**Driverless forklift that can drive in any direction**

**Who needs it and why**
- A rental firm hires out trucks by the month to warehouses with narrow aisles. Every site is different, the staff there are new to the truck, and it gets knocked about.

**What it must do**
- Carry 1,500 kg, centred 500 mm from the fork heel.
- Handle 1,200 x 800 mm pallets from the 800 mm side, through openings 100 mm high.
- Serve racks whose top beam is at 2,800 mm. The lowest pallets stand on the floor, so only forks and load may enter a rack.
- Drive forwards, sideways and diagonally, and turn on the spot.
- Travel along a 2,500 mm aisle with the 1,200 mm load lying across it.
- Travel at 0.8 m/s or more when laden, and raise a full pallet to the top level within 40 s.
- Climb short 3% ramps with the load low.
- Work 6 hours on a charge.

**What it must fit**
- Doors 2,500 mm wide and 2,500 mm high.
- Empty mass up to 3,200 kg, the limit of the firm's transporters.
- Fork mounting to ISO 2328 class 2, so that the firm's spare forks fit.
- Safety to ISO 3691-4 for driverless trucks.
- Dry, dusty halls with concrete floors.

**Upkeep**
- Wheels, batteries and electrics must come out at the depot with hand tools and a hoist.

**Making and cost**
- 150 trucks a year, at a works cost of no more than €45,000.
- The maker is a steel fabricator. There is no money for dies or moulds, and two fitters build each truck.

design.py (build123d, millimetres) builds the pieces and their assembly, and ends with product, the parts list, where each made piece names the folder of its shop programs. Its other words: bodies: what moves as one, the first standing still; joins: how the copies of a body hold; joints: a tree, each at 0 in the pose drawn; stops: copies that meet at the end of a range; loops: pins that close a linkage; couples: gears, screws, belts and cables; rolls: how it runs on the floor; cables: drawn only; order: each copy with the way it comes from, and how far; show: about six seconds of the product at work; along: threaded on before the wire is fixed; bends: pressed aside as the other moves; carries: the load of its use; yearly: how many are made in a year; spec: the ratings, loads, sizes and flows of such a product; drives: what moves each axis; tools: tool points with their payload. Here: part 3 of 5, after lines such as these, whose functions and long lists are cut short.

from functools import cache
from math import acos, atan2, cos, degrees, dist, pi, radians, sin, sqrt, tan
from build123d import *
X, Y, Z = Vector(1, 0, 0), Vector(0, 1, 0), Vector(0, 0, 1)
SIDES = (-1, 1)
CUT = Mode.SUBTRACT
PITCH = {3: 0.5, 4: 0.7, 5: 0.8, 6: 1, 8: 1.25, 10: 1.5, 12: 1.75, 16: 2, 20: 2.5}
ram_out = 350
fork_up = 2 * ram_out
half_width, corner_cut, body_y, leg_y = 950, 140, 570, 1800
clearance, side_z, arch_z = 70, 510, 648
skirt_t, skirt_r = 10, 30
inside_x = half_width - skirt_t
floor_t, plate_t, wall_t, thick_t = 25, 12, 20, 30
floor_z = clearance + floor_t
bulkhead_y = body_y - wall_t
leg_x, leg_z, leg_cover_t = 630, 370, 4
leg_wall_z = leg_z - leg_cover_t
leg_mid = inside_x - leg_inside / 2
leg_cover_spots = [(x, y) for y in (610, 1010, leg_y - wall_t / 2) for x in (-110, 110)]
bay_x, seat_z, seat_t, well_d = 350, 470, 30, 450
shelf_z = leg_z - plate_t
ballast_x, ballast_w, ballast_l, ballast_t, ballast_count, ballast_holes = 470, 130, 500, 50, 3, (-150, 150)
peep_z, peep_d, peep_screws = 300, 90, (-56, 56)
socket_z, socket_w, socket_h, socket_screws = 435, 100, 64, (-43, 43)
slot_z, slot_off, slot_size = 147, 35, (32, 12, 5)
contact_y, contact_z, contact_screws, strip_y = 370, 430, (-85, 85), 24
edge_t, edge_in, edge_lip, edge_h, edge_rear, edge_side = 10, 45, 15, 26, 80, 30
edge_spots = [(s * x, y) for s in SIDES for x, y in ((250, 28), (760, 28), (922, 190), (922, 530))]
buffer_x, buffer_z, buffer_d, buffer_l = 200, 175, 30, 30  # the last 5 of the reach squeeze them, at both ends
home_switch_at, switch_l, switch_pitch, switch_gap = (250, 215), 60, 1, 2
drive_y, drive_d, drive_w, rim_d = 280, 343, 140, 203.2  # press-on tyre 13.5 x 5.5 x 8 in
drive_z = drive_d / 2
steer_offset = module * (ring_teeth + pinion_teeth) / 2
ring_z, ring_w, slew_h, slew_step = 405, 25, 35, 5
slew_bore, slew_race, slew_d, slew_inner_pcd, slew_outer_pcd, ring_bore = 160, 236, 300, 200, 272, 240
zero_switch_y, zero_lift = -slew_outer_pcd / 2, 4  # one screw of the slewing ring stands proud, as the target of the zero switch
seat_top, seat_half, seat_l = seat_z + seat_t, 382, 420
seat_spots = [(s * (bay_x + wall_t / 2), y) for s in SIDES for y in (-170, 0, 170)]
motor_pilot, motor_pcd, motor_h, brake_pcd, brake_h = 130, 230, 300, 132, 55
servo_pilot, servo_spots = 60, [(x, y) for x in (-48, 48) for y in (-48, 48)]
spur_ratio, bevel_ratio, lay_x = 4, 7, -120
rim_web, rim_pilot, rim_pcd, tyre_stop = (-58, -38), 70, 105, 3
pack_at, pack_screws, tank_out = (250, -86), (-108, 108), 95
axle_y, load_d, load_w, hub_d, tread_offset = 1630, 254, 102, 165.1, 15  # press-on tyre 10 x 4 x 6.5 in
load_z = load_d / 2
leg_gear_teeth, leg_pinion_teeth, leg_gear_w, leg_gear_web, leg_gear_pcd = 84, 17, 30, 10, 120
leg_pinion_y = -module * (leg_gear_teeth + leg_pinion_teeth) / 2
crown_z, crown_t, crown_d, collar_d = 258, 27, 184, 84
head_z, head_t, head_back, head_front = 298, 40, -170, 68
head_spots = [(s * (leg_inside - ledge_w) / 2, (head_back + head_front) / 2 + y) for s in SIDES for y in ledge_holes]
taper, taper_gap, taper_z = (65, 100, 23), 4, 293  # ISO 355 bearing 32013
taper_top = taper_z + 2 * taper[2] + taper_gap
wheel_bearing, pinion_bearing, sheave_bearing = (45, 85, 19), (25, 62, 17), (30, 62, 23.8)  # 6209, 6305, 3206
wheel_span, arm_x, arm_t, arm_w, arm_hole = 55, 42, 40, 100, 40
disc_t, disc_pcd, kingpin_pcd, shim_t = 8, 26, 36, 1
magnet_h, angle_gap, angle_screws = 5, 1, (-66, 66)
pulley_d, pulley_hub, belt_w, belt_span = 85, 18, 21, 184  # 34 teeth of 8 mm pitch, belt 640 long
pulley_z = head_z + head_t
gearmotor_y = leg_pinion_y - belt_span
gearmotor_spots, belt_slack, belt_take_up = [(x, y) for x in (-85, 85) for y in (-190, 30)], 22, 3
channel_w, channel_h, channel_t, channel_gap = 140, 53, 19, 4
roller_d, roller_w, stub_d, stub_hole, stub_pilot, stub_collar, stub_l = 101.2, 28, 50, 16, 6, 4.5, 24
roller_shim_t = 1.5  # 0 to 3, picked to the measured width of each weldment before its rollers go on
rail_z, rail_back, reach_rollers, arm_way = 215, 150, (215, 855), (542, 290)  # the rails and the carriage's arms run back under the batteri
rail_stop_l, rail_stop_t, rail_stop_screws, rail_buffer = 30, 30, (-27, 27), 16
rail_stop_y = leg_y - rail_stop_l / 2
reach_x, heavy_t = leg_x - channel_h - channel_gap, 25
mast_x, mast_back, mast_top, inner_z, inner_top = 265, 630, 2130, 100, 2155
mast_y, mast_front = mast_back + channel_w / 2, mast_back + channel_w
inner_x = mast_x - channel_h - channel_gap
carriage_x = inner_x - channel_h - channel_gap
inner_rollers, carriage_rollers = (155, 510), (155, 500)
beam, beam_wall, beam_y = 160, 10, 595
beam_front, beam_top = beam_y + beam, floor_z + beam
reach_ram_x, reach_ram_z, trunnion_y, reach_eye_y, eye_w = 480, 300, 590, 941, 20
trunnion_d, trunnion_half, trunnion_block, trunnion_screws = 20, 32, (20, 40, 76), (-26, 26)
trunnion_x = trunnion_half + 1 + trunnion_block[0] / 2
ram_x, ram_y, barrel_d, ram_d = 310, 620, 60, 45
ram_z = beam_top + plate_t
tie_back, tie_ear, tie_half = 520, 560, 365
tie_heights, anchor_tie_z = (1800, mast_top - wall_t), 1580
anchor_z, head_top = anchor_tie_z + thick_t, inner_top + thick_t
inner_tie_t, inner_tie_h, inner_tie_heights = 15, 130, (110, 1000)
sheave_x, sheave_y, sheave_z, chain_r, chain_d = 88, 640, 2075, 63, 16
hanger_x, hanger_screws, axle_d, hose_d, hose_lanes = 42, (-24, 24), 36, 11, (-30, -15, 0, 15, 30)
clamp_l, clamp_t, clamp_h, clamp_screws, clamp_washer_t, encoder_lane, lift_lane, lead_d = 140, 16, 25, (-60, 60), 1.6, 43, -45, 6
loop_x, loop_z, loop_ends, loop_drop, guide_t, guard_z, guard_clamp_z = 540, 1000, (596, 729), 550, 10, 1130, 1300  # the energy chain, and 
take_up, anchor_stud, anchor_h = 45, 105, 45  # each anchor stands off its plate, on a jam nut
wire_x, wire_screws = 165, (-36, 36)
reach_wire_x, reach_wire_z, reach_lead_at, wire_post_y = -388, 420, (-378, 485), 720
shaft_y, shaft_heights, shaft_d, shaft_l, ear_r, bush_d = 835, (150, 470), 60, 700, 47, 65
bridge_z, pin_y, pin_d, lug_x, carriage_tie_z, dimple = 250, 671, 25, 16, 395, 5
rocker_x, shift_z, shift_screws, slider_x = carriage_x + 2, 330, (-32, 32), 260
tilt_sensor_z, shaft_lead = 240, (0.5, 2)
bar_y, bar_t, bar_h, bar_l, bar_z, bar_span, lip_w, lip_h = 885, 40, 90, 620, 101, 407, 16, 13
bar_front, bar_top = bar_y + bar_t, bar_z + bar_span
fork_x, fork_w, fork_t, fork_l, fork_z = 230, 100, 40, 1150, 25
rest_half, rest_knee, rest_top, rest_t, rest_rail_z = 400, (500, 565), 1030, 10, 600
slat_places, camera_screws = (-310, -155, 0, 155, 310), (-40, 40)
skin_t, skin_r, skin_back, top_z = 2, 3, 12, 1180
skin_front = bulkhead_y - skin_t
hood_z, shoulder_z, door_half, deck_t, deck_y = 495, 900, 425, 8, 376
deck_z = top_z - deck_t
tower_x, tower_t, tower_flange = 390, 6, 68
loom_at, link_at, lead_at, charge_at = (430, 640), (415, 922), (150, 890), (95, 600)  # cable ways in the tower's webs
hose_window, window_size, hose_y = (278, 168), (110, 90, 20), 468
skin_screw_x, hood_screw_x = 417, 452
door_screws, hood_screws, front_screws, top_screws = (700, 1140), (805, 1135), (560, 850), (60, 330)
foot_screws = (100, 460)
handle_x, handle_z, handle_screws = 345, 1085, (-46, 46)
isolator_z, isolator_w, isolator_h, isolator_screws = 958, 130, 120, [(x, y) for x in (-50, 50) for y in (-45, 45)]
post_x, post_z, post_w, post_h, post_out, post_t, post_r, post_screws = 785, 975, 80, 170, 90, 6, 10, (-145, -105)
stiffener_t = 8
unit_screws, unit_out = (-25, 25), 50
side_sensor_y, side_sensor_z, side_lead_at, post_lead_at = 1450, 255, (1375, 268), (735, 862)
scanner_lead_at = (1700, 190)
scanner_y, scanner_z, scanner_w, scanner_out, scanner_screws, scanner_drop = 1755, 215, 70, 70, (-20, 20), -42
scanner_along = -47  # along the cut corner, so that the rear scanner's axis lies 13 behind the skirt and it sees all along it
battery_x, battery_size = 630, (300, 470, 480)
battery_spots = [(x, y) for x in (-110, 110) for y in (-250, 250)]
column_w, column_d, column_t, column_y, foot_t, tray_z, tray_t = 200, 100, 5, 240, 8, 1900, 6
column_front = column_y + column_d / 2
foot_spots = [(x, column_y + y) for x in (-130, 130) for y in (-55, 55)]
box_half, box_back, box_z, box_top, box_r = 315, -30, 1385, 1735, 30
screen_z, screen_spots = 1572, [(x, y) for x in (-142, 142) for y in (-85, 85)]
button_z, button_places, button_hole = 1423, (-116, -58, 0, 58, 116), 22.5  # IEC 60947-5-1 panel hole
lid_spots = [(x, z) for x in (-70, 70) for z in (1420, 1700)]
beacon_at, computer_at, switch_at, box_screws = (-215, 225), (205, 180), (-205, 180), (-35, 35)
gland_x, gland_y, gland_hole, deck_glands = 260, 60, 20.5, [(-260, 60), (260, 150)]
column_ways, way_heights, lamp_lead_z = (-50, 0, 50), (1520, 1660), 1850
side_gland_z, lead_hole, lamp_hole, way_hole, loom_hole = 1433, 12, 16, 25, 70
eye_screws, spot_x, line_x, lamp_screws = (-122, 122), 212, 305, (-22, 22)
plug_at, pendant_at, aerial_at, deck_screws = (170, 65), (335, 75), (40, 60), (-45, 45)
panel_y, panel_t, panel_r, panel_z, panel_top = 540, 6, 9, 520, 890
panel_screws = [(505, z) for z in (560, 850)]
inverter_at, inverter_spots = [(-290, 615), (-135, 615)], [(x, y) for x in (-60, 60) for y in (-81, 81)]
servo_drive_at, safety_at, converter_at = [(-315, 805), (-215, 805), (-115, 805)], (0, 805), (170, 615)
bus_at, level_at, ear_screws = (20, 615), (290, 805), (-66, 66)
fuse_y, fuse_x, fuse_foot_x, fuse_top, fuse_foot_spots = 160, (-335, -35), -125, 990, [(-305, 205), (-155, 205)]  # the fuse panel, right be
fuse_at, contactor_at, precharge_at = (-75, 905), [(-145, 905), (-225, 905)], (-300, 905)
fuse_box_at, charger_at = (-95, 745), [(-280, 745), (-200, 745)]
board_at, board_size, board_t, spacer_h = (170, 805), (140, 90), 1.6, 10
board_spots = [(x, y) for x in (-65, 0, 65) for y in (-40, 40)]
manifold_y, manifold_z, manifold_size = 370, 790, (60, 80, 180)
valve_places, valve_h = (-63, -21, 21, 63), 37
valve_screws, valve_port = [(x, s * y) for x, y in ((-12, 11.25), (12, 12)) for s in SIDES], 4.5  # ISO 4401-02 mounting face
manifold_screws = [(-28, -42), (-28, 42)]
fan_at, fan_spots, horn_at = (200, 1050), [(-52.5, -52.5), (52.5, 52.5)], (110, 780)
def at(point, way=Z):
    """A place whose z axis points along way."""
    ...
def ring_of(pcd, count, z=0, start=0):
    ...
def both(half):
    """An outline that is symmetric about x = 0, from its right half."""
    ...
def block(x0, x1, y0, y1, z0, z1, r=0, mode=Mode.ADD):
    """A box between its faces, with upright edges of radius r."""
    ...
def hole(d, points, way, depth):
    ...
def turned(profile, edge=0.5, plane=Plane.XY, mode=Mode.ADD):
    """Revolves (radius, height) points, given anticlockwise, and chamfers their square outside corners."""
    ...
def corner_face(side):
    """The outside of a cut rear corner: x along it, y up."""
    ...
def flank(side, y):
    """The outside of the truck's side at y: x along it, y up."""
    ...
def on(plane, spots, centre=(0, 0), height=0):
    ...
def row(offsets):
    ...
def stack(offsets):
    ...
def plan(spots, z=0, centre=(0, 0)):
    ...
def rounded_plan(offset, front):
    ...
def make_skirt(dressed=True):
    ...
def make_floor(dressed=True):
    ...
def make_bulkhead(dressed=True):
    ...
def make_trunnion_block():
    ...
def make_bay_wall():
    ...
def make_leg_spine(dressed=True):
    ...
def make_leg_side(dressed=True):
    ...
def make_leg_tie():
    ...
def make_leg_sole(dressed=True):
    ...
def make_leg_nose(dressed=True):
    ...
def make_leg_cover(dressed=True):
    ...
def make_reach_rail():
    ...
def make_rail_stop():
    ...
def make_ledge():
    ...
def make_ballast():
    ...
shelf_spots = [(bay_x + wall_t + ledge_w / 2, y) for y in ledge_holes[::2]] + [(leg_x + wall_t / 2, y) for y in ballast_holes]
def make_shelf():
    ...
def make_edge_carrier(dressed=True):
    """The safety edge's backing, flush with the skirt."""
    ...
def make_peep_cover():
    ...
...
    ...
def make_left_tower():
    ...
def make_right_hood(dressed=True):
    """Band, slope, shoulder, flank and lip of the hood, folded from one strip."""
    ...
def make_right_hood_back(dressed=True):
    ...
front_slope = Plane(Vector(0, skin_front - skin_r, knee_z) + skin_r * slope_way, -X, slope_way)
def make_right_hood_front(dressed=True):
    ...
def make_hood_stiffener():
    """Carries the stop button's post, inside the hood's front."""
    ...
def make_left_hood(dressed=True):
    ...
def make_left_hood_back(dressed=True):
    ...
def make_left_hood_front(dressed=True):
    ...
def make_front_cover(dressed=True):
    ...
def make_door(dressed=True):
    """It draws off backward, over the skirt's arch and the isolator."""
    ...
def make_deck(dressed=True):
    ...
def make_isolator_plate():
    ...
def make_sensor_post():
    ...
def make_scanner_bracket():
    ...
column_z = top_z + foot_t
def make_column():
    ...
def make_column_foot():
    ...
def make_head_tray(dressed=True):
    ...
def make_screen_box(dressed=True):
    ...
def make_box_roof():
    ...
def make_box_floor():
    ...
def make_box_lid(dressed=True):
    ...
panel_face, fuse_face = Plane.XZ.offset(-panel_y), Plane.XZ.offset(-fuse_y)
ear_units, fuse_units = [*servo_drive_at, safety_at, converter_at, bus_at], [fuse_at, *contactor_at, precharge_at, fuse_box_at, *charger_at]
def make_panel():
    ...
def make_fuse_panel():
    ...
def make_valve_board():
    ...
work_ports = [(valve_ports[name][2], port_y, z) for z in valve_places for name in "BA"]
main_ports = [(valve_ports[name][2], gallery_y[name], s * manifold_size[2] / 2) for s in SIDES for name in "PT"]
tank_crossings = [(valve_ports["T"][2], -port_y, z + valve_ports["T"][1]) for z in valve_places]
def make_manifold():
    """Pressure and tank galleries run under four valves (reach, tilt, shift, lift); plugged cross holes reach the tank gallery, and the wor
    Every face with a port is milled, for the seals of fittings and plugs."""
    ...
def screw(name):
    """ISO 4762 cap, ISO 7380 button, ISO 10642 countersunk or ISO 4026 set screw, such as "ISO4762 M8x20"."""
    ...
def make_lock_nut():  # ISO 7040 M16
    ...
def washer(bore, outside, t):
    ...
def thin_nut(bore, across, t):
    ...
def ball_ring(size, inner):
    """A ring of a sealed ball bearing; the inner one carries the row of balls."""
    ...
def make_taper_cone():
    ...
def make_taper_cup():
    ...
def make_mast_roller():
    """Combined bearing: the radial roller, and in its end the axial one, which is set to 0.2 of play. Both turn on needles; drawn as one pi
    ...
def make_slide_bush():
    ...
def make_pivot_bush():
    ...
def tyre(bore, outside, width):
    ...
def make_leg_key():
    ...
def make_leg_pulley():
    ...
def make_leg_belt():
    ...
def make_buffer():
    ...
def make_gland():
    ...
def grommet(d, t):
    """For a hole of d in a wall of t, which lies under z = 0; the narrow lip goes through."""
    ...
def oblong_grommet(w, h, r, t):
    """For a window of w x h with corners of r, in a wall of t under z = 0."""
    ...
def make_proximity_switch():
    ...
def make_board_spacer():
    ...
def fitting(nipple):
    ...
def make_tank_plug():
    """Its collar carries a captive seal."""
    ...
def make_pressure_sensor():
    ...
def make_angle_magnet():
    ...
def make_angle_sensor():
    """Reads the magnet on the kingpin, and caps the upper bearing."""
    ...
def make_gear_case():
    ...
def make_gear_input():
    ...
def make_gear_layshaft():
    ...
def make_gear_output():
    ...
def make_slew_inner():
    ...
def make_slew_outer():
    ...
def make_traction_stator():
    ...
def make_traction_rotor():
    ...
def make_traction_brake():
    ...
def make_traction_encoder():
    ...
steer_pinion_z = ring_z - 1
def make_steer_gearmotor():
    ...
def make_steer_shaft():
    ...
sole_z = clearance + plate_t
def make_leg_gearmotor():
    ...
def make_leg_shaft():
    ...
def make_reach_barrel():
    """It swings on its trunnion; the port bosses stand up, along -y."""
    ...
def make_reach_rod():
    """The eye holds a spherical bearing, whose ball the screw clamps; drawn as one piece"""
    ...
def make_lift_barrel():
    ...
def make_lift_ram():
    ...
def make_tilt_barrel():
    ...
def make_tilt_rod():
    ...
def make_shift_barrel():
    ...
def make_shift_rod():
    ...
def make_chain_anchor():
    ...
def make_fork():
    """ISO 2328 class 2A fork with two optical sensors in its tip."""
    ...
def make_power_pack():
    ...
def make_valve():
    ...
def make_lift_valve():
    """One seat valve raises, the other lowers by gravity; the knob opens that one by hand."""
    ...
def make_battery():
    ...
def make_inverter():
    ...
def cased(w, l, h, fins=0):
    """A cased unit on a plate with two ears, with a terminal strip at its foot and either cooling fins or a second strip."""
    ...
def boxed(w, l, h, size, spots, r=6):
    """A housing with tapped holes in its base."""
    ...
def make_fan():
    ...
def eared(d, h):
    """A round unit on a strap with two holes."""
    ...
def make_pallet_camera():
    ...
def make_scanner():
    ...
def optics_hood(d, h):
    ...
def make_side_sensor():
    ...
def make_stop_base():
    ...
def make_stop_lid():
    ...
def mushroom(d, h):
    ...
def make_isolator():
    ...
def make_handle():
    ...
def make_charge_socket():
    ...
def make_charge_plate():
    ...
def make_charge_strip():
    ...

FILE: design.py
def make_safety_edge():
    """Its back bears on the carrier. At the rear it stands out past screen and buttons, and gives by 55 after it has switched."""
    side = half_width + edge_side
    with BuildPart() as edge:
        with BuildSketch() as outline:
            Polygon(*both([(side - corner_cut, -edge_rear), (side, corner_cut - edge_rear), (side, body_y)]), align=None)
            fillet(outline.vertices().filter_by(lambda v: v.Y < body_y / 2), 70)
            add(rounded_plan(-edge_lip, body_y), mode=CUT)
        extrude(amount=-edge_h)
        extrude(rounded_plan(0, body_y), -edge_t, dir=Z, mode=CUT)
    return edge.part


def make_screen():
    with BuildPart() as screen:
        block(-151, 151, -112, 112, 0, 8, r=6)
        block(-131, 131, -100, 100, -48, 0, r=4)
        block(-123, 123, -92, 92, 6, 8, mode=CUT)
        hole(4, plan(screen_spots), Z, 7)
    return screen.part


def make_screen_glass():
    with BuildPart() as glass:
        block(-123, 123, -92, 92, 6, 8)
    return glass.part


def panel_button(*cap):
    with BuildPart() as button:
        turned([(0, -40), (9, -40), (9, -14), (11, -14), (11, 0), (14.5, 0), (14.5, 6), (11, 8), *cap], 0)
    return button.part


def make_button():
    return panel_button((11, 10), (0, 11))


def make_stop_button():
    return panel_button((11, 11), (15, 12), (15, 16), (10, 18), (0, 19))


def make_computer():
    with BuildPart() as computer:
        boxed(150, 170, 70, 5, stack(box_screws))
        for x in range(-63, 64, 14):
            block(x - 4, x + 4, -85, 85, 58, 70, mode=CUT)
    return computer.part


def make_network_switch():
    with BuildPart() as switch:
        boxed(50, 110, 100, 5, stack(box_screws), 3)
        hole(14, [(x, -55, z) for x in (-11, 11) for z in (20, 40, 60, 80)], Y, 8)
    return switch.part


def make_beacon():
    with BuildPart() as beacon:
        boxed(96, 96, 125, 5, row(box_screws), 22)
        fillet(beacon.edges().group_by(Axis.Z)[-1], 12)
    return beacon.part


def make_navigation_head():
    with BuildPart() as head:
        boxed(280, 130, 82, 6, row(eye_screws), 30)
        chamfer(head.edges().group_by(Axis.Z)[-1], 12)
        turned([(0, 82), (52, 82), (52, 100), (46, 102), (46, 134), (52, 136), (52, 148), (44, 154), (0, 154)], 0)
        hole(36, [(x, -65, 38) for x in (-75, 0, 75)], Y, 5)
    return head.part


def lamp(w, h, z):
    """A lamp housing on its swivel foot, with a flat face toward -y for the lens."""
    with BuildPart() as housing:
        boxed(30, 64, 16, 6, stack(lamp_screws), 4)
        block(-12, 12, -10, 10, 16, z)
        with BuildSketch(Plane.XZ), Locations((0, z)):
            RectangleRounded(w, h, min(w, h) / 2 - 6)
        extrude(amount=30, both=True)
    return housing.part


def lens(d):
    with BuildPart() as glass:
        turned([(0, 0), (d / 2, 0), (d / 2, 2), (d / 3, 5), (0, 7)], 0)
    return glass.part


def make_battery_plug():
    with BuildPart() as plug:
        boxed(140, 62, 58, 6, row(deck_screws), 8)
        with BuildSketch(Plane.XZ) as grip:
            Polygon(*both([(60, 58), (45, 92)]), align=None)
            Polygon(*both([(44, 58), (35, 78)]), align=None, mode=CUT)
        extrude(amount=12, both=True)
    return plug.part


def make_pendant():
    with BuildPart() as pendant:
        boxed(136, 70, 60, 6, row(deck_screws), 16)
        with BuildSketch(Plane.XZ) as side:
            Polygon((-56, 60), (66, 60), (66, 104), (-56, 82), align=None)
            fillet(side.vertices().filter_by(lambda v: v.Y > 70), 12)
        extrude(amount=28, both=True)
    return pendant.part


def make_aerial():
    with BuildPart() as aerial:
        turned([(0, -10), (6, -10), (6, 0), (17, 0), (17, 10), (13, 14), (12, 74), (8, 80), (0, 80)], 0)
    return aerial.part


# ---------------------------------------------------------------- assembly

# Cap screws are of class 10.9. All screws on the wheel units, the mast and the carriage go in with medium thread locker.
SCREWS = {
    "Ballast screw": "ISO4762 M16x170", "Shelf screw": "ISO10642 M10x30", "Edge screw": "ISO7380 M5x16", "Cover screw": "ISO10642 M5x16", "Peep screw": "ISO10642 M5x16",
    "Seat screw": "ISO4762 M10x50", "Slew screw": "ISO4762 M10x40", "Ring screw": "ISO4762 M10x65", "Motor screw": "ISO4762 M10x40", "Brake screw": "ISO4762 M6x65",
    "Encoder screw": "ISO4762 M4x10", "Servo screw": "ISO4762 M8x25", "Pinion screw": "ISO7380 M8x20", "Rim screw": "ISO4762 M12x35", "Pack screw": "ISO4762 M10x40",
    "Gear screw": "ISO10642 M8x30", "Axle screw": "ISO4762 M8x20", "Kingpin screw": "ISO7380 M8x20", "Pulley screw": "ISO7380 M10x20", "Head screw": "ISO4762 M10x65",
    "Gearmotor screw": "ISO4762 M10x25", "Trunnion screw": "ISO4762 M10x65", "Eye screw": "ISO4762 M20x45", "Stop screw": "ISO10642 M10x45", "Barrel screw": "ISO4026 M10x45", "Ram screw": "ISO4762 M16x50",
    "Sheave screw": "ISO4762 M12x25", "Hanger screw": "ISO4762 M10x50", "Pin screw": "ISO7380 M10x20", "Shaft screw": "ISO4026 M10x20", "Shift screw": "ISO4762 M8x40", "Fork screw": "ISO4762 M8x40",
    "Backrest screw": "ISO4762 M12x30", "Camera screw": "ISO4762 M5x12", "Wire screw": "ISO4762 M5x12", "Tower screw": "ISO4762 M10x20", "Battery screw": "ISO4762 M10x20",
    "Panel screw": "ISO4762 M6x12", "Inverter screw": "ISO4762 M5x16", "Unit screw": "ISO4762 M5x10", "Board screw": "ISO4762 M3x6", "Manifold screw": "ISO4762 M8x16",
    "Valve screw": "ISO4762 M5x45", "Fan screw": "ISO4762 M4x45", "Horn screw": "ISO4762 M5x10", "Deck screw": "ISO7380 M6x16", "Plug screw": "ISO7380 M6x16",
    "Foot screw": "ISO4762 M8x16", "Screen screw": "ISO7380 M4x8", "Box screw": "ISO7380 M5x12", "Lamp screw": "ISO7380 M6x16", "Lid screw": "ISO7380 M5x8",
    "Hood screw": "ISO7380 M6x10", "Front screw": "ISO7380 M6x10", "Door screw": "ISO7380 M6x10", "Handle screw": "ISO7380 M5x12", "Post screw": "ISO7380 M6x16",
    "Sensor screw": "ISO7380 M5x16", "Bracket screw": "ISO7380 M6x16", "Socket screw": "ISO7380 M5x12", "Contact screw": "ISO7380 M6x20",
    "Clamp screw": "ISO4762 M6x45", "Isolator screw": "ISO7380 M5x16", "Angle screw": "ISO4762 M5x12", "Fuse panel screw": "ISO4762 M8x20",
}


def screws(name, points, way, place=Location()):
    """Screws whose heads bear on the points and face way."""
    return [place * at(p, way) * screw(SCREWS[name]) for p in points]


def copies(part, places):
    return [place * part for place in places]


def sided(place):
    """The left and the right place."""
    return [place(s) for s in SIDES]


def frame(plane, x=0, y=0, z=0):
    return plane.location * Pos(x, y, z)


turn_for = lambda s: Rot(0, 0, 90 - 90 * s)
drive = Pos(0, drive_y, 0)
drive_axle = drive * Plane((0, 0, drive_z), Y, X).location
steer_at = drive * Pos(-steer_offset, 0, 0)
legs = sided(lambda s: Pos(s * leg_mid, axle_y, 0))
kingpins = [leg * turn_for(s) for leg, s in zip(legs, SIDES)]
stub_axles = [pin * Plane((arm_x, 0, load_z), Y, -X).location for pin in kingpins]
hubs = [axle * Pos(0, 0, arm_x + tread_offset) for axle in stub_axles]
wheel_bearings = [axle * Pos(0, 0, z) for axle in stub_axles for z in (axle_collar, axle_end - wheel_bearing[2])]
tapers = [leg * place for leg in legs for place in (Pos(0, 0, taper_z), at((0, 0, taper_top), -Z))]
leg_pinions = [leg * Pos(0, leg_pinion_y, 0) * Rot(0, 0, -90) for leg in legs]
leg_shafts = [leg * Pos(0, gearmotor_y, 0) for leg in legs]
pinion_bearings = [pinion * Pos(0, 0, z) for pinion in leg_pinions for z in (head_z, pulley_z - pinion_bearing[2])]
inner, carriage = Pos(0, 0, ram_out), Pos(0, 0, fork_up)
stubs = ([at((s * reach_x, y, rail_z), s * X) for s in SIDES for y in reach_rollers]
         + [inner * at((s * inner_x, mast_y, z), s * X) for s in SIDES for z in inner_rollers]
         + [carriage * at((s * carriage_x, mast_y, z), s * X) for s in SIDES for z in carriage_rollers])
reach_rams = sided(lambda s: Plane((s * reach_ram_x, trunnion_y, reach_ram_z), X, Y).location)
trunnion_blocks = [Pos(s * reach_ram_x + k * trunnion_x, body_y, reach_ram_z) for s in SIDES for k in SIDES]
rail_stops = sided(lambda s: Plane((s * (leg_x - channel_t), rail_stop_y, rail_z), s * Z, -s * X).location)
ring_heads = ring_of(slew_outer_pcd, 8, ring_z + ring_w + slew_h - 11, -90)
switches = [drive * Pos(0, zero_switch_y, seat_z), at((home_switch_at[0], beam_y - switch_gap, home_switch_at[1]), -Y)]
sheave_axle = inner * at((0, sheave_y, sheave_z), X)
sheaves = sided(lambda s: inner * at((s * sheave_x, sheave_y, sheave_z), s * X))
anchor_seats = sided(lambda s: Pos(s * sheave_x, sheave_y - chain_r, anchor_z)) + sided(lambda s: carriage * Pos(s * sheave_x, sheave_y + chain_r, bridge_z + heavy_t))
clamps = [frame(Plane.XZ.offset(chain_r - sheave_y), 0, anchor_z + clamp_h / 2), carriage * frame(Plane.XZ.offset(-chain_r - sheave_y), 0, carriage_tie_z + clamp_h / 2),
          frame(Plane.XZ.offset(chain_r - sheave_y), 0, guard_clamp_z), frame(Plane.XZ.offset(-loop_ends[1]), loop_x, loop_z), Plane((loop_x, loop_ends[0], loop_z), X, Y).location]
slide_shafts = [carriage * Plane((0, shaft_y, z), s * Z, X).location for s, z in zip(SIDES, shaft_heights)]
tilt_ram = carriage * Plane((0, pin_y, shaft_heights[0]), X, Y).location
tilt_pin = carriage * at((0, pin_y, shaft_heights[0]), X)
shift_ram = carriage * Plane((rocker_x, shaft_y, shift_z), Y, X).location
camera_at = carriage * Plane((0, bar_front, bar_top - bar_h + 20), -X, Y).location
tilt_sensor_at = carriage * Plane((-slider_x - heavy_t, shaft_y, tilt_sensor_z), Y, -X).location
wire_sensors = [Plane((reach_wire_x, body_y, reach_wire_z), Z, Y).location, Pos(wire_x, sheave_y - chain_r, anchor_z)]
batteries = sided(lambda s: Pos(s * battery_x, drive_y, leg_z) * turn_for(s))
manifold_at = Pos(tower_x - manifold_size[0], manifold_y, manifold_z)
valves = [manifold_at * Plane((0, 0, z), -Y, -X).location * Rot(0, 0, 180) for z in valve_places]
left_web = Plane.YZ.offset(-tower_x)
door_face, isolator_face, box_face = Plane.XZ.offset(-skin_back), Plane.XZ.offset(-tower_back - 1), Plane.XZ.offset(-box_back)
buttons = [frame(box_face, x, button_z) for x in button_places]
glands = [*((Pos(x, y, top_z), deck_t) for x, y in deck_glands), *((at((s * gland_x, gland_y, box_z), -Z), skin_t) for s in SIDES), (at((-box_half, column_y, side_gland_z), -X), skin_t)]
tray = Pos(0, column_y, tray_z + tray_t)
spot_lamps, line_lamps = sided(lambda s: tray * Pos(s * spot_x, 0, 0)), sided(lambda s: tray * Pos(s * line_x, 0, 0))
posts = sided(lambda s: Plane((s * post_x, bulkhead_y, post_z), -X, Y).location) + sided(lambda s: frame(flank(s, side_sensor_y), 0, side_sensor_z))
post_tops = [post * Plane((0, 0, unit_out), -X, Y).location for post in posts]
brackets = [*sided(lambda s: frame(flank(s, scanner_y), 0, scanner_z)), frame(corner_face(1), scanner_along, scanner_z)]
scanners = [bracket * Plane((0, -post_t, scanner_out), X, -Y).location for bracket in brackets]
socket_at, contact_at = frame(corner_face(-1), 0, socket_z), frame(flank(1, contact_y), 0, contact_z)

if __name__ == "__main__":
    assembly = Compound(children=[
        Pos(0, 0, clearance) * make_floor(),  # Floor-1
        make_skirt(),  # Skirt-1
        Pos(0, body_y, 0) * make_bulkhead(),  # Bulkhead-1
        *copies(make_bay_wall(), sided(lambda s: Pos(s * (bay_x + wall_t / 2), 0, 0))),  # Bay wall
        *copies(make_leg_spine(), sided(lambda s: Pos(s * (leg_x + wall_t / 2), 0, 0))),  # Leg spine
        *copies(make_leg_side(), sided(lambda s: Pos(s * (inside_x + skirt_t / 2), 0, 0))),  # Leg side
        *copies(make_leg_sole(), sided(lambda s: Pos(s * leg_mid, 0, clearance))),  # Leg sole
        *copies(make_leg_tie(), sided(lambda s: Pos(s * leg_mid, 0, leg_wall_z - plate_t))),  # Leg tie
        *copies(make_leg_nose(), sided(lambda s: Pos(s * leg_mid, 0, 0))),  # Leg nose
        *copies(make_reach_rail(), sided(lambda s: Plane((s * leg_x, rail_back, rail_z), -s * Z, Y).location)),  # Reach rail
        *copies(make_ledge(), [leg * Pos(x, y, head_z) for leg in legs for x, y in head_spots[1::3]] + sided(lambda s: drive * Pos(s * shelf_spots[0][0], 0, shelf_z))),  # Ledge
        *copies(make_ballast(), [drive * Pos(s * ballast_x, 0, floor_z + k * ballast_t) for k in range(ballast_count) for s in SIDES]),  # Ballast
        *screws("Ballast screw", [(s * ballast_x, y, floor_z + ballast_count * ballast_t) for s in SIDES for y in ballast_holes], Z, drive),  # Ballast screw
        *copies(make_shelf(), sided(lambda s: drive * Pos(0, 0, shelf_z) * turn_for(s))),  # Shelf
        *screws("Shelf screw", [(s * x, y, leg_z) for s in SIDES for x, y in shelf_spots], Z, drive),  # Shelf screw
        Pos(0, 0, clearance - edge_t) * make_edge_carrier(),  # Edge carrier-1
        *screws("Edge screw", plan(edge_spots, clearance - edge_t), -Z),  # Edge screw
        Pos(0, 0, clearance) * make_safety_edge(),  # Safety edge-1
        *copies(make_leg_cover(), sided(lambda s: Pos(s * leg_mid, 0, leg_wall_z))),  # Leg cover
        *screws("Cover screw", [p for s in SIDES for p in plan(leg_cover_spots, leg_z, (s * leg_mid, 0))], Z),  # Cover screw
        frame(Plane.XZ, 0, peep_z) * make_peep_cover(),  # Peep cover-1
        *screws("Peep screw", on(Plane.XZ, row(peep_screws), (0, peep_z), leg_cover_t), -Y),  # Peep screw
        *copies(make_buffer(), sided(lambda s: at((s * buffer_x, body_y, buffer_z), Y)) + [stop * at((0, -rail_stop_l / 2, rail_buffer), -Y) for stop in rail_stops]),  # Buffer
        *copies(make_rail_stop(), rail_stops),  # Rail stop
        *[p for stop in rail_stops for p in screws("Stop screw", plan(row(rail_stop_screws), rail_stop_t), Z, stop)],  # Stop screw
        *copies(make_proximity_switch(), switches),  # Proximity switch
        *copies(thin_nut(12, 17, 4), [switches[0] * Pos(0, 0, seat_t), switches[1] * Pos(0, 0, beam_y - switch_gap - bulkhead_y)]),  # Switch nut
        *copies(grommet(lead_hole, skirt_t), [at((s * half_width, y, z), s * X) for s in SIDES for y, z in (side_lead_at, scanner_lead_at)]),  # Leg grommet
        at((reach_lead_at[0], body_y, reach_lead_at[1]), Y) * grommet(lead_hole + 2, wall_t),  # Bulkhead grommet-1
        *copies(oblong_grommet(*slot_size, skirt_t), sided(lambda s: frame(corner_face(s), s * slot_off, slot_z))),  # Skirt grommet

        drive * make_gear_case(),  # Gear case-1
        drive * make_gear_input(),  # Gear input-1
        drive * Pos(lay_x, 0, 0) * make_gear_layshaft(),  # Gear layshaft-1
        drive_axle * make_gear_output(),  # Gear output-1
        drive_axle * make_drive_rim(),  # Drive rim-1
        drive_axle * tyre(rim_d, drive_d, drive_w),  # Drive tyre-1
        *screws("Rim screw", ring_of(rim_pcd, 6, rim_web[1]), Z, drive_axle),  # Rim screw
        drive * Pos(0, 0, ring_z) * make_ring_gear(),  # Ring gear-1
        drive * Pos(0, 0, ring_z + ring_w) * make_slew_outer(),  # Slew outer-1
        drive * Pos(0, 0, ring_z + ring_w) * make_slew_inner(),  # Slew inner-1
        drive * Pos(ring_heads[0]) * washer(10.5, 17, zero_lift),  # Zero washer-1
        *screws("Ring screw", [ring_heads[0] + zero_lift * Z, *ring_heads[1:]], Z, drive),  # Ring screw
        drive * Pos(0, 0, seat_z) * make_drive_seat(),  # Drive seat-1
        drive * Pos(0, 0, seat_z) * make_slew_pilot(),  # Slew pilot-1
        *screws("Slew screw", ring_of(slew_inner_pcd, 6, seat_top - 11), Z, drive),  # Slew screw
        *screws("Seat screw", plan(seat_spots, seat_top), Z, drive),  # Seat screw
        drive * Pos(0, 0, seat_top) * make_traction_stator(),  # Traction stator-1
        drive * Pos(0, 0, seat_top) * make_traction_rotor(),  # Traction rotor-1
        *screws("Motor screw", ring_of(motor_pcd, 4, seat_top + 16, 45), Z, drive),  # Motor screw
        drive * Pos(0, 0, seat_top + motor_h) * make_traction_brake(),  # Traction brake-1
        *screws("Brake screw", ring_of(brake_pcd, 3, seat_top + motor_h + brake_h), Z, drive),  # Brake screw
        drive * Pos(0, 0, seat_top + motor_h + brake_h) * make_traction_encoder(),  # Traction encoder-1
        *screws("Encoder screw", plan(row(wire_screws), seat_top + motor_h + brake_h + 3), Z, drive),  # Encoder screw
        steer_at * Pos(0, 0, seat_top) * make_steer_gearmotor(),  # Steer gearmotor-1
        steer_at * Pos(0, 0, seat_top) * make_steer_shaft(),  # Steer shaft-1
        *screws("Servo screw", plan(servo_spots, seat_top + 12), Z, steer_at),  # Servo screw
        steer_at * Pos(0, 0, steer_pinion_z) * make_steer_pinion(),  # Steer pinion-1
        steer_at * Pos(0, 0, steer_pinion_z - 2.5) * washer(8.4, 30, 2.5),  # Pinion washer-1
        *screws("Pinion screw", [(0, 0, steer_pinion_z - 2.5)], -Z, steer_at),  # Pinion screw

        *copies(make_kingpin(), kingpins),  # Kingpin
        *copies(make_wheel_arm(), [pin * Pos(arm_x, 0, 0) for pin in kingpins]),  # Wheel arm
        *copies(make_stub_axle(), stub_axles),  # Stub axle
        *copies(make_leg_gear(), [pin * Pos(0, 0, crown_z + crown_t) for pin in kingpins]),  # Leg gear
        *[p for pin in kingpins for p in screws("Gear screw", ring_of(leg_gear_pcd, 6, leg_gear_top), Z, pin)],  # Gear screw
        *copies(make_load_hub(), hubs),  # Load hub
        *copies(tyre(hub_d, load_d, load_w), hubs),  # Load tyre
        *copies(ball_ring(wheel_bearing, True), wheel_bearings),  # Wheel bearing inner
        *copies(ball_ring(wheel_bearing, False), wheel_bearings),  # Wheel bearing outer
        *copies(make_wheel_spacer(), [hub * Pos(0, 0, -wheel_span / 2) for hub in hubs]),  # Wheel spacer
        *copies(make_clamp_disc(), [axle * Pos(0, 0, axle_end) for axle in stub_axles]),  # Clamp disc
        *copies(make_kingpin_disc(), [pin * Pos(0, 0, taper_top) for pin in kingpins]),  # Kingpin disc
        *copies(make_angle_magnet(), [pin * Pos(0, 0, taper_top + disc_t) for pin in kingpins]),  # Angle magnet
        *copies(make_angle_sensor(), [leg * Pos(0, 0, pulley_z) for leg in legs]),  # Angle sensor
        *[p for leg in legs for p in screws("Angle screw", plan(row(angle_screws), pulley_z + 3), Z, leg)],  # Angle screw
        *[p for axle in stub_axles for p in screws("Axle screw", ring_of(disc_pcd, 3, axle_end + disc_t), Z, axle)],  # Axle screw
        *[p for pin in kingpins for p in screws("Kingpin screw", ring_of(kingpin_pcd, 3, taper_top + disc_t), Z, pin)],  # Kingpin screw
        *copies(washer(50, 62, shim_t), [pin * Pos(0, 0, taper_top - shim_t) for pin in kingpins]),  # Kingpin shim
        *copies(make_steering_head(), [leg * Pos(0, 0, head_z) for leg in legs]),  # Steering head
        *[p for leg in legs for p in screws("Head screw", plan(head_spots, pulley_z), Z, leg)],  # Head screw
        *copies(make_taper_cone(), tapers),  # Taper cone
        *copies(make_taper_cup(), tapers),  # Taper cup
        *copies(make_leg_pinion(), leg_pinions),  # Leg pinion
        *copies(ball_ring(pinion_bearing, True), pinion_bearings),  # Pinion bearing inner
        *copies(ball_ring(pinion_bearing, False), pinion_bearings),  # Pinion bearing outer
        *copies(washer(25.2, 35, head_t - 2 * pinion_bearing[2]), [p * Pos(0, 0, head_z + pinion_bearing[2]) for p in leg_pinions]),  # Pinion spacer
        *copies(make_leg_gearmotor(), leg_shafts),  # Leg gearmotor
        *copies(make_leg_shaft(), leg_shafts),  # Leg shaft
        *copies(washer(10.5, 20, 2), [shaft * Pos(p) for shaft in leg_shafts for p in plan(gearmotor_spots, sole_z + 10)]),  # Gearmotor washer
        *[p for shaft in leg_shafts for p in screws("Gearmotor screw", plan(gearmotor_spots, sole_z + 12), Z, shaft)],  # Gearmotor screw
        *copies(make_leg_key(), [p * Pos(0, 0, pinion_top) for p in leg_pinions + leg_shafts]),  # Leg key
        *copies(make_leg_pulley(), [p * Pos(0, 0, pulley_z) for p in leg_pinions + leg_shafts]),  # Leg pulley
        *copies(washer(10.5, 30, 2.5), [p * Pos(0, 0, pulley_z + pulley_hub) for p in leg_pinions + leg_shafts]),  # Pulley washer
        *[p for shaft in leg_pinions + leg_shafts for p in screws("Pulley screw", [(0, 0, pulley_z + pulley_hub + 2.5)], Z, shaft)],  # Pulley screw
        *copies(make_leg_belt(), [leg * Pos(0, leg_pinion_y - belt_span / 2, pulley_z + 3.25) for leg in legs]),  # Leg belt

        *copies(make_reach_barrel(), reach_rams),  # Reach barrel
        *copies(make_reach_rod(), reach_rams),  # Reach rod
        *copies(make_trunnion_block(), trunnion_blocks),  # Trunnion block
        *[p for place in trunnion_blocks for p in screws("Trunnion screw", [(0, trunnion_block[1], z) for z in trunnion_screws], Y, place)],  # Trunnion screw
        *screws("Eye screw", [(s * reach_ram_x, reach_eye_y, reach_ram_z + eye_w / 2) for s in SIDES], Z),  # Eye screw
        Pos(0, 0, clearance) * make_reach_base(),  # Reach base-1
        *copies(make_reach_side(), sided(lambda s: Pos(s * (reach_x - heavy_t / 2), 0, 0))),  # Reach side
        *copies(make_reach_beam(), sided(lambda s: Pos(s * (mast_x + heavy_t + beam_l / 2), beam_y + beam / 2, floor_z + beam / 2))),  # Reach beam

        *copies(make_mast_cheek(), sided(lambda s: Pos(s * (mast_x + heavy_t / 2), 0, 0))),  # Mast cheek
        Pos(0, beam_y, floor_z) * make_reach_tie(),  # Reach tie-1
        *copies(make_reach_lug(), sided(lambda s: Pos(0, 0, reach_ram_z - (eye_w + heavy_t) / 2) * Rot(0, 90 - 90 * s, 0))),  # Reach lug
        Pos(reach_wire_x, wire_post_y, 0) * make_wire_post(),  # Wire post-1
        *copies(make_ram_pad(), sided(lambda s: Pos(s * ram_x, ram_y, beam_top))),  # Ram pad
        *copies(make_roller_stub(), stubs),  # Roller stub
        *copies(washer(stub_d + 0.1, 62, roller_shim_t), [stub * Pos(0, 0, stub_collar) for stub in stubs]),  # Roller shim
        *copies(make_mast_roller(), stubs),  # Mast roller
        shift_ram * Pos(0, 0, slider_x + heavy_t - rocker_x) * make_lock_nut(),  # Rod nut-1

        *copies(make_outer_channel(), sided(lambda s: Pos(s * mast_x, mast_y, floor_z) * Rot(0, 0, 90 * s))),  # Outer channel
        Pos(0, 0, anchor_tie_z) * make_anchor_tie(),  # Anchor tie-1
        *copies(make_mast_tie(), [Pos(0, 0, z) for z in tie_heights]),  # Mast tie
        Pos(0, tie_back + 8, tie_heights[0] + wall_t) * make_mast_shield(),  # Mast shield-1
        *copies(make_lift_barrel(), sided(lambda s: Pos(s * ram_x, ram_y, ram_z) * turn_for(s))),  # Lift barrel
        *copies(make_lift_ram(), sided(lambda s: inner * Pos(s * ram_x, ram_y, ram_z))),  # Lift ram
        *screws("Barrel screw", [(s * ram_x, ram_y - barrel_d / 2 - 45, z + wall_t / 2) for z in tie_heights for s in SIDES], -Y),  # Barrel screw
        *copies(thin_nut(10, 16, 8.4), [at((s * ram_x, tie_ear, z + wall_t / 2), -Y) for z in tie_heights for s in SIDES]),  # Barrel nut
        *copies(make_inner_channel(), sided(lambda s: inner * Pos(s * inner_x, mast_y, inner_z) * Rot(0, 0, 90 * s))),  # Inner channel
        *copies(make_inner_tie(), [inner * Pos(0, mast_back, z) for z in inner_tie_heights]),  # Inner tie
        inner * Pos(0, 0, inner_top) * make_mast_head(),  # Mast head-1
        *screws("Ram screw", [(s * ram_x, ram_y, head_top) for s in SIDES], Z, inner),  # Ram screw
        *copies(make_sheave_hanger(), sided(lambda s: inner * Pos(s * (hanger_x + wall_t / 2), sheave_y, sheave_z))),  # Sheave hanger
        *screws("Hanger screw", plan(hanger_spots, head_top), Z, inner),  # Hanger screw
        sheave_axle * make_sheave_axle(),  # Sheave axle-1
        sheave_axle * make_hose_pulley(),  # Hose pulley-1
        *copies(make_sheave_spacer(), [p * Pos(0, 0, hanger_x + wall_t - sheave_x) for p in sheaves]),  # Sheave spacer
        *copies(make_chain_sheave(), sheaves),  # Chain sheave
        *copies(ball_ring(sheave_bearing, True), [p * Pos(0, 0, -sheave_bearing[2] / 2) for p in sheaves]),  # Sheave bearing inner
        *copies(ball_ring(sheave_bearing, False), [p * Pos(0, 0, -sheave_bearing[2] / 2) for p in sheaves]),  # Sheave bearing outer
        *copies(washer(13, 37, 3), [p * Pos(0, 0, sheave_bearing[2] / 2) for p in sheaves]),  # Sheave washer
        *[p for sheave in sheaves for p in screws("Sheave screw", [(0, 0, sheave_bearing[2] / 2 + 3)], Z, sheave)],  # Sheave screw
        *copies(make_chain_anchor(), [p * Pos(0, 0, take_up) for p in anchor_seats]),  # Chain anchor
        *copies(thin_nut(16, 24, 14.8), anchor_seats),  # Jam nut
        *copies(make_lock_nut(), [p * at((0, 0, -t), -Z) for p, t in zip(anchor_seats, (thick_t, thick_t, heavy_t, heavy_t))]),  # Anchor nut
        *copies(make_clamp_bar(), [p * Pos(0, 0, -clamp_t) for p in clamps[:2]]),  # Clamp bar
        Pos(0, sheave_y - chain_r + clamp_t, 0) * make_hose_guard(),  # Hose guard-1
        Pos(loop_x, loop_ends[1] + clamp_t, 0) * make_hose_arm(),  # Hose arm-1
        Pos(loop_x, body_y, 0) * make_hose_post(),  # Hose post-1
        *copies(make_hose_clamp(), [p * Rot(angle, 0, 0) for p in clamps for angle in (0, 180)]),  # Hose clamp
        *copies(washer(6.4, 18, clamp_washer_t), [clamp * Pos(x, 0, clamp_t) for clamp in clamps for x in clamp_screws]),  # Clamp washer
        *[p for clamp in clamps for p in screws("Clamp screw", plan(row(clamp_screws), clamp_t + clamp_washer_t), Z, clamp)],  # Clamp screw
        *copies(eared(56, 60), wire_sensors),  # Wire sensor
        *[p for sensor in wire_sensors for p in screws("Wire screw", plan(row(wire_screws), 3), Z, sensor)],  # Wire screw

        *copies(make_carriage_side(), sided(lambda s: carriage * Pos(s * (carriage_x - wall_t / 2), 0, 0))),  # Carriage side
        carriage * Pos(0, 0, bridge_z) * make_carriage_bridge(),  # Carriage bridge-1
        carriage * Pos(0, sheave_y + chain_r + 2 * clamp_t + wall_t, carriage_tie_z) * make_carriage_tie(),  # Carriage tie-1
        *copies(make_tilt_lug(), sided(lambda s: carriage * Pos(s * (lug_x + wall_t / 2), 0, 0))),  # Tilt lug
        *copies(make_pivot_bush(), sided(lambda s: carriage * at((s * carriage_x, shaft_y, shaft_heights[1]), s * X))),  # Pivot bush
        tilt_ram * make_tilt_barrel(),  # Tilt barrel-1
        tilt_ram * make_tilt_rod(),  # Tilt rod-1
        tilt_pin * make_tilt_pin(),  # Tilt pin-1
        tilt_pin * Pos(0, 0, lug_x + wall_t + 0.5) * washer(10.5, 30, 2.5),  # Pin washer-1
        *screws("Pin screw", [(0, 0, lug_x + wall_t + 3)], Z, tilt_pin),  # Pin screw
        *copies(make_rocker_plate(), sided(lambda s: carriage * Pos(s * (rocker_x + heavy_t / 2), shaft_y, 0))),  # Rocker plate
        *copies(make_slide_shaft(), slide_shafts),  # Slide shaft
        *[p for shaft in slide_shafts for p in screws("Shaft screw", [(shaft_d / 2 - dimple + 19.5, 0, s * (rocker_x + heavy_t / 2)) for s in SIDES], X, shaft)],  # Shaft screw
        shift_ram * make_shift_barrel(),  # Shift barrel-1
        shift_ram * make_shift_rod(),  # Shift rod-1
        *screws("Shift screw", plan(stack(shift_screws), heavy_t), Z, shift_ram),  # Shift screw
        *copies(make_slider(), sided(lambda s: carriage * Pos(s * (slider_x + heavy_t / 2), shaft_y, 0))),  # Slider
        *copies(make_slide_bush(), [carriage * at((s * slider_x, shaft_y, z), s * X) for s in SIDES for z in shaft_heights]),  # Slide bush
        *copies(make_fork_bar(), [carriage * Pos(0, bar_y, bar_top), carriage * Pos(0, bar_y, bar_z) * Rot(0, 180, 0)]),  # Fork bar
        *copies(make_fork(), sided(lambda s: carriage * Pos(s * fork_x, 0, 0))),  # Fork
        *screws("Fork screw", [(s * fork_x, bar_front - lip_w / 2, bar_top + 27) for s in SIDES], Z, carriage),  # Fork screw
        *copies(make_backrest_post(), sided(lambda s: carriage * Pos(s * bar_l / 2, bar_y + bar_t / 2, 0) * turn_for(s))),  # Backrest post
        *copies(make_backrest_rail(), [carriage * Pos(0, bar_y + bar_t / 2, z) for z in (rest_rail_z, rest_top - rest_t)]),  # Backrest rail
        *copies(make_backrest_slat(), [carriage * Pos(x, bar_y + bar_t / 2, rest_rail_z + rest_t) for x in slat_places]),  # Backrest slat
        *[p for s in SIDES for p in screws("Backrest screw", [(s * (bar_l / 2 + rest_t), bar_y + bar_t / 2, z) for z in rest_bolts], s * X, carriage)],  # Backrest screw
        camera_at * make_pallet_camera(),  # Pallet camera-1
        *screws("Camera screw", plan(row(camera_screws), 4), Z, camera_at),  # Camera screw
        tilt_sensor_at * eared(44, 20),  # Tilt sensor-1
        *screws("Angle screw", plan(row(wire_screws), 3), Z, tilt_sensor_at),  # Angle screw

        drive * Pos(*pack_at, seat_top) * make_power_pack(),  # Power pack-1
        *screws("Pack screw", plan(stack(pack_screws), seat_top + 10, pack_at), Z, drive),  # Pack screw
        make_left_tower(),  # Left tower-1
        make_right_tower(),  # Right tower-1
        *screws("Tower screw", [(s * hood_screw_x, y, leg_z + tower_t) for s in SIDES for y in foot_screws], Z),  # Tower screw
        *copies(grommet(loom_hole, tower_t), [at((s * (tower_x + tower_t), y, z), s * X) for s in SIDES for y, z in (loom_at, link_at, lead_at, charge_at)]),  # Loom grommet
        manifold_at * make_manifold(),  # Manifold-1
        *screws("Manifold screw", [(manifold_size[0] + tower_t, y, z) for y, z in manifold_screws], X, manifold_at),  # Manifold screw
        *copies(make_valve(), valves[:3]),  # Valve
        valves[3] * make_lift_valve(),  # Lift valve-1
        *[p for valve in valves for p in screws("Valve screw", plan(valve_screws, valve_h), Z, valve)],  # Valve screw
        *copies(fitting(14), [manifold_at * at(p, Y) for p in work_ports[:6] + work_ports[7:]] + [manifold_at * at(p, Z) for p in main_ports[2:]]),  # Hose fitting
        *copies(fitting(0), [manifold_at * at(p, -Z) for p in main_ports[:2]]),  # Port plug
        manifold_at * at(work_ports[6], Y) * make_pressure_sensor(),  # Pressure sensor-1
        *copies(make_tank_plug(), [manifold_at * at(p, -Y) for p in tank_crossings]),  # Tank plug
        frame(left_web, *fan_at) * make_fan(),  # Fan-1
        *screws("Fan screw", on(left_web, fan_spots, fan_at, 38), X),  # Fan screw
        frame(left_web, *horn_at) * Rot(0, 0, 90) * eared(60, 36),  # Horn-1
        *screws("Horn screw", on(left_web, stack(wire_screws), horn_at, 3), X),  # Horn screw
        *copies(make_battery(), batteries),  # Battery
        *[p for pack in batteries for p in screws("Battery screw", plan(battery_spots, 8), Z, pack)],  # Battery screw
        make_panel(),  # Panel-1
        *[p for s in SIDES for p in screws("Panel screw", [(s * (tower_x + tower_t), y, z) for y, z in panel_screws], s * X)],  # Panel screw
        *copies(make_inverter(), [frame(panel_face, *c) for c in inverter_at]),  # Inverter
        *screws("Inverter screw", [p for c in inverter_at for p in on(panel_face, inverter_spots, c, 10)], -Y),  # Inverter screw
        *copies(cased(88, 112, 40, 7), [frame(panel_face, *c) for c in servo_drive_at]),  # Servo drive
        frame(panel_face, *safety_at) * cased(90, 110, 70),  # Safety controller-1
        frame(panel_face, *converter_at) * cased(110, 116, 48, 9),  # Converter-1
        frame(panel_face, *bus_at) * cased(110, 90, 30),  # Bus block-1
        frame(panel_face, *level_at) * eared(44, 20),  # Level sensor-1
        *screws("Unit screw", [p for c in ear_units for p in on(panel_face, stack(ear_screws), c, 3)], -Y),  # Unit screw
        make_fuse_panel(),  # Fuse panel-1
        *screws("Fuse panel screw", plan(fuse_foot_spots, seat_top + panel_t), Z),  # Fuse panel screw
        *copies(cased(66, 90, 66), [frame(fuse_face, *c) for c in contactor_at]),  # Contactor
        frame(fuse_face, *precharge_at) * cased(50, 90, 36),  # Precharge unit-1
        frame(fuse_face, *fuse_at) * cased(38, 104, 32),  # Fuse holder-1
        frame(fuse_face, *fuse_box_at) * cased(110, 104, 26),  # Fuse box-1
        *copies(cased(50, 90, 46), [frame(fuse_face, *c) for c in charger_at]),  # Charge contactor
        *screws("Unit screw", [p for c in fuse_units for p in on(fuse_face, stack(ear_screws), c, 3)], -Y),  # Unit screw
        *screws("Unit screw", on(panel_face, row(wire_screws), level_at, 3), -Y),  # Unit screw
        *copies(make_board_spacer(), [at(p, -Y) for p in on(panel_face, board_spots, board_at)]),  # Board spacer
        frame(panel_face, *board_at, spacer_h) * make_valve_board(),  # Valve board-1
        *screws("Board screw", on(panel_face, board_spots, board_at, spacer_h + board_t), -Y),  # Board screw

        Pos(0, 0, deck_z) * make_deck(),  # Deck-1
        Pos(isolator_face.origin) * make_isolator_plate(),  # Isolator plate-1
        frame(isolator_face, 0, isolator_z) * make_isolator(),  # Isolator-1
        frame(isolator_face, 0, isolator_z, 6) * mushroom(76, 42),  # Isolator knob-1
        *screws("Isolator screw", on(isolator_face, isolator_screws, (0, isolator_z), -tower_t), Y),  # Isolator screw
        *screws("Deck screw", [(s * skin_screw_x, y, top_z) for s in SIDES for y in top_screws], Z),  # Deck screw
        Pos(*plug_at, top_z) * make_battery_plug(),  # Battery plug-1
        Pos(*pendant_at, top_z) * make_pendant(),  # Pendant-1
        *screws("Plug screw", [p for c in (plug_at, pendant_at) for p in plan(row(deck_screws), deck_z, c)], -Z),  # Plug screw
        Pos(*aerial_at, top_z) * make_aerial(),  # Aerial-1
        *copies(make_gland(), [place for place, _ in glands]),  # Gland
        *copies(thin_nut(20, 26, 5), [place * at((0, 0, -t), -Z) for place, t in glands]),  # Gland nut
        Pos(0, 0, top_z) * make_column_foot(),  # Column foot-1
        *screws("Foot screw", plan(foot_spots, column_z), Z),  # Foot screw
        Pos(0, column_y, 0) * make_column(),  # Column-1
        Pos(0, column_y, tray_z) * make_head_tray(),  # Head tray-1
        *copies(grommet(way_hole, column_t), [at((x, column_front - column_d, z), -Y) for x in column_ways for z in way_heights]),  # Column grommet
        *copies(grommet(lamp_hole, column_t), [at((x, column_front, lamp_lead_z), Y) for x in column_ways[::2]]),  # Lamp grommet
        make_screen_box(),  # Screen box-1
        Pos(0, 0, box_z) * make_box_floor(),  # Box floor-1
        Pos(0, 0, box_top - skin_t) * make_box_roof(),  # Box roof-1
        Pos(0, column_front, 0) * make_box_lid(),  # Box lid-1
        *screws("Lid screw", [(x, column_front + skin_t, z) for x, z in lid_spots], Y),  # Lid screw
        frame(box_face, 0, screen_z) * make_screen(),  # Screen-1
        frame(box_face, 0, screen_z) * make_screen_glass(),  # Screen glass-1
        *screws("Screen screw", on(box_face, screen_spots, (0, screen_z), -skin_t), Y),  # Screen screw
        *copies(make_button(), [buttons[0], buttons[1], buttons[4]]),  # Button
        buttons[2] * make_stop_button(),  # Stop button-1
        buttons[3] * make_button(),  # Start button-1
        *copies(thin_nut(22, 26, 6), [place * at((0, 0, -skin_t), -Z) for place in buttons]),  # Button nut
        Pos(*computer_at, box_z + skin_t) * make_computer(),  # Computer-1
        Pos(*switch_at, box_z + skin_t) * make_network_switch(),  # Network switch-1
        Pos(*beacon_at, box_top) * make_beacon(),  # Beacon-1
        *screws("Box screw", [p for c in (computer_at, switch_at) for p in plan(stack(box_screws), box_z, c)] + plan(row(box_screws), box_top - skin_t, beacon_at), -Z),  # Box screw
        tray * make_navigation_head(),  # Navigation head-1
        *copies(lamp(96, 96, 84), spot_lamps),  # Spot lamp
        *copies(lens(72), [p * at((0, -30, 84), -Y) for p in spot_lamps]),  # Spot lens
        *copies(lamp(66, 50, 44), line_lamps),  # Line lamp
        *copies(lens(40), [p * at((0, -30, 44), -Y) for p in line_lamps]),  # Line lens
        *screws("Lamp screw", plan(row(eye_screws), -tray_t) + [(s * x, y, -tray_t) for x in (spot_x, line_x) for s in SIDES for y in lamp_screws], -Z, tray),  # Lamp screw

        make_left_hood(),  # Left hood-1
        make_left_hood_back(),  # Left hood back-1
        make_left_hood_front(),  # Left hood front-1
        make_right_hood(),  # Right hood-1
        make_right_hood_back(),  # Right hood back-1
        make_right_hood_front(),  # Right hood front-1
        *screws("Hood screw", [(s * hood_screw_x, y, deck_z + skin_t) for s in SIDES for y in top_screws], Z),  # Hood screw
        *screws("Hood screw", [(s * hood_screw_x, skin_back, z) for s in SIDES for z in hood_screws], -Y),  # Hood screw
        make_front_cover(),  # Front cover-1
        frame(front_slope, -hose_window[0], hose_window[1], skin_t) * oblong_grommet(*window_size, skin_t),  # Hose grommet-1
        *screws("Front screw", [(s * x, bulkhead_y, z) for x in (skin_screw_x, hood_screw_x) for s in SIDES for z in front_screws], Y),  # Front screw
        Pos(0, tower_back, 0) * make_door(),  # Door-1
        *screws("Door screw", [(s * skin_screw_x, skin_back, z) for s in SIDES for z in door_screws], -Y),  # Door screw
        *copies(make_handle(), sided(lambda s: frame(door_face, s * handle_x, handle_z))),  # Handle
        *screws("Handle screw", [(s * handle_x, tower_back, handle_z + z) for s in SIDES for z in handle_screws], Y),  # Handle screw
        *copies(make_hood_stiffener(), sided(lambda s: Pos(0, skin_front - stiffener_t / 2, 0) * turn_for(s))),  # Hood stiffener
        *copies(grommet(lead_hole, skin_t), sided(lambda s: at((s * post_lead_at[0], bulkhead_y, post_lead_at[1]), Y))),  # Hood grommet
        *copies(make_sensor_post(), posts),  # Sensor post
        *[p for post in posts for p in screws("Post screw", plan(stack(post_screws), post_t), Z, post)],  # Post screw
        *copies(make_stop_base(), post_tops[:2]),  # Stop base
        *copies(make_stop_lid(), [p * Pos(0, 0, 38) for p in post_tops[:2]]),  # Stop lid
        *copies(mushroom(40, 28), [p * Pos(0, 0, 70) for p in post_tops[:2]]),  # Stop knob
        *copies(make_side_sensor(), [p * Rot(0, 0, 180) for p in post_tops[2:]]),  # Side sensor
        *copies(optics_hood(44, 42), [p * Pos(0, -13, 26) for p in post_tops[2:]]),  # Side sensor hood
        *copies(make_scanner_bracket(), brackets),  # Scanner bracket
        *[p for bracket in brackets for p in screws("Bracket screw", plan(row(scanner_screws), post_t, (0, scanner_drop)), Z, bracket)],  # Bracket screw
        *copies(make_scanner(), scanners),  # Scanner
        *copies(optics_hood(58, 40), [p * Pos(0, 0, 50) for p in scanners]),  # Scanner hood
        *[p for top in post_tops for p in screws("Sensor screw", plan(row(unit_screws), -post_t), -Z, top)],  # Sensor screw
        *[p for scanner in scanners for p in screws("Sensor screw", plan(row(scanner_screws), -post_t), -Z, scanner)],  # Sensor screw
        socket_at * make_charge_socket(),  # Charge socket-1
        *screws("Socket screw", plan(stack(socket_screws), 3), Z, socket_at),  # Socket screw
        contact_at * make_charge_plate(),  # Charge plate-1
        contact_at * Pos(0, strip_y, 0) * make_charge_strip(),  # Plus strip-1
        contact_at * Pos(0, -strip_y, 0) * make_charge_strip(),  # Minus strip-1
        *screws("Contact screw", plan(row(contact_screws), 10), Z, contact_at),  # Contact screw
    ])


# ---------------------------------------------------------------- product

S355, S235, DC01, ALLOY = "structural steel S355", "mild steel S235", "steel DC01", "alloy steel 42CrMo4"
BLUE, BLACK, GREY, STEEL, ZINC = "#2a76bb paint", "#222528 paint", "#3d4146 paint", "steel", "zinc steel"


def made(material, finish, *names):
    return {name: {"folder": name.lower().replace(" ", "_"), "material": material, "finish": finish} for name in names}


def bought(what, finish, grams=None, threads=(), material=None):
    return {"bought": what, "finish": finish, **({"grams": grams} if grams else {}), **({"threads": list(threads)} if threads else {}), **({"material": material} if material else {})}


def threads(d, points, way, length, male=False, pitch=None):
    return [{"male": male, "d": d, "pitch": pitch or PITCH[d], "from": list(Vector(p)), "to": list(Vector(p) + way * length)} for p in points]


def c(name, *numbers):
    return [f"{name}-{n}" for n in numbers]


def span(name, first, last):
    return c(name, *range(first, last + 1))


def put(names, way=Z, travel=60, **more):
    return {"put": [names] if isinstance(names, str) else names, "from": list(way), "travel": travel, **more}


def led(names, *moves):
    """Put in along several straight moves, given from its place outward."""
    return {"put": [names] if isinstance(names, str) else names, "path": [list(move) for move in moves]}


def first(*names):
    return {"put": list(names)}


def group(name, *steps):
    return {"group": name, "steps": list(steps)}


def joined(how, *pairs):
    return [[a, b, how] for a, others in pairs for b in ([others] if isinstance(others, str) else others)]


O = [(0, 0, 0)]
GEARBOX, SLEW = "helical bevel wheel gearbox 28:1, 2,500 kg wheel load", "sealed four-point slewing bearing 160 x 300 x 40, with centring bores 170 and 240 H7"
MOTOR, STEER = "traction motor 48 V 3 kW 3000 rpm 10 N m", "servo gearmotor 48 V 750 W, planetary 50:1, absolute encoder"
LEG = "servo gearmotor 48 V 400 W, flat spur gearbox 56:1, absolute encoder"
REACH, LIFT = "hydraulic cylinder 40/25 x 840 with trunnion and spherical rod eye, 160 bar", "single-acting hydraulic cylinder 45 x 1600 with hose-burst valve, 180 bar"
TILT, SHIFT = "hydraulic cylinder 63/32 x 34, 160 bar", "hydraulic cylinder 40/22 x 120 with position sensor, 160 bar"
SCANNER, SIDE, STOP = "safety laser scanner 24 V 4 W", "side obstacle scanner 24 V 4 W", "emergency stop box, two contacts, 24 V"
SCREEN, ISOLATOR, CHARGE = "touch screen 12.1 in 24 V 15 W", "emergency battery disconnect switch 48 V 250 A", "charging contact plate 100 A"
SPOT, LINE = "blue spot lamp 24 V 10 W", "blue line lamp 24 V 12 W"

pieces = {
    **made(S355, BLUE, "Floor", "Bulkhead", "Bay wall", "Leg spine", "Leg side", "Leg sole", "Leg tie", "Leg nose", "Reach rail", "Ledge", "Hose post", "Sensor post", "Scanner bracket"),
    **made(S235, BLUE, "Skirt", "Leg cover", "Peep cover"),
    **made(S235, GREY, "Ballast", "Shelf", "Left tower", "Right tower", "Deck", "Isolator plate", "Column foot", "Fuse panel"),
    **made(S355, BLACK, "Drive seat", "Drive rim", "Kingpin", "Wheel arm", "Stub axle", "Load hub", "Steering head", "Reach base", "Reach side", "Reach beam", "Mast cheek", "Reach tie",
           "Reach lug", "Ram pad", "Roller stub", "Outer channel", "Anchor tie", "Mast tie", "Mast shield", "Inner channel", "Inner tie", "Mast head", "Sheave hanger", "Carriage side",
           "Carriage bridge", "Carriage tie", "Tilt lug", "Rocker plate", "Slider", "Fork bar", "Rail stop", "Clamp bar", "Trunnion block", "Wire post", "Hose arm", "Hose guard"),
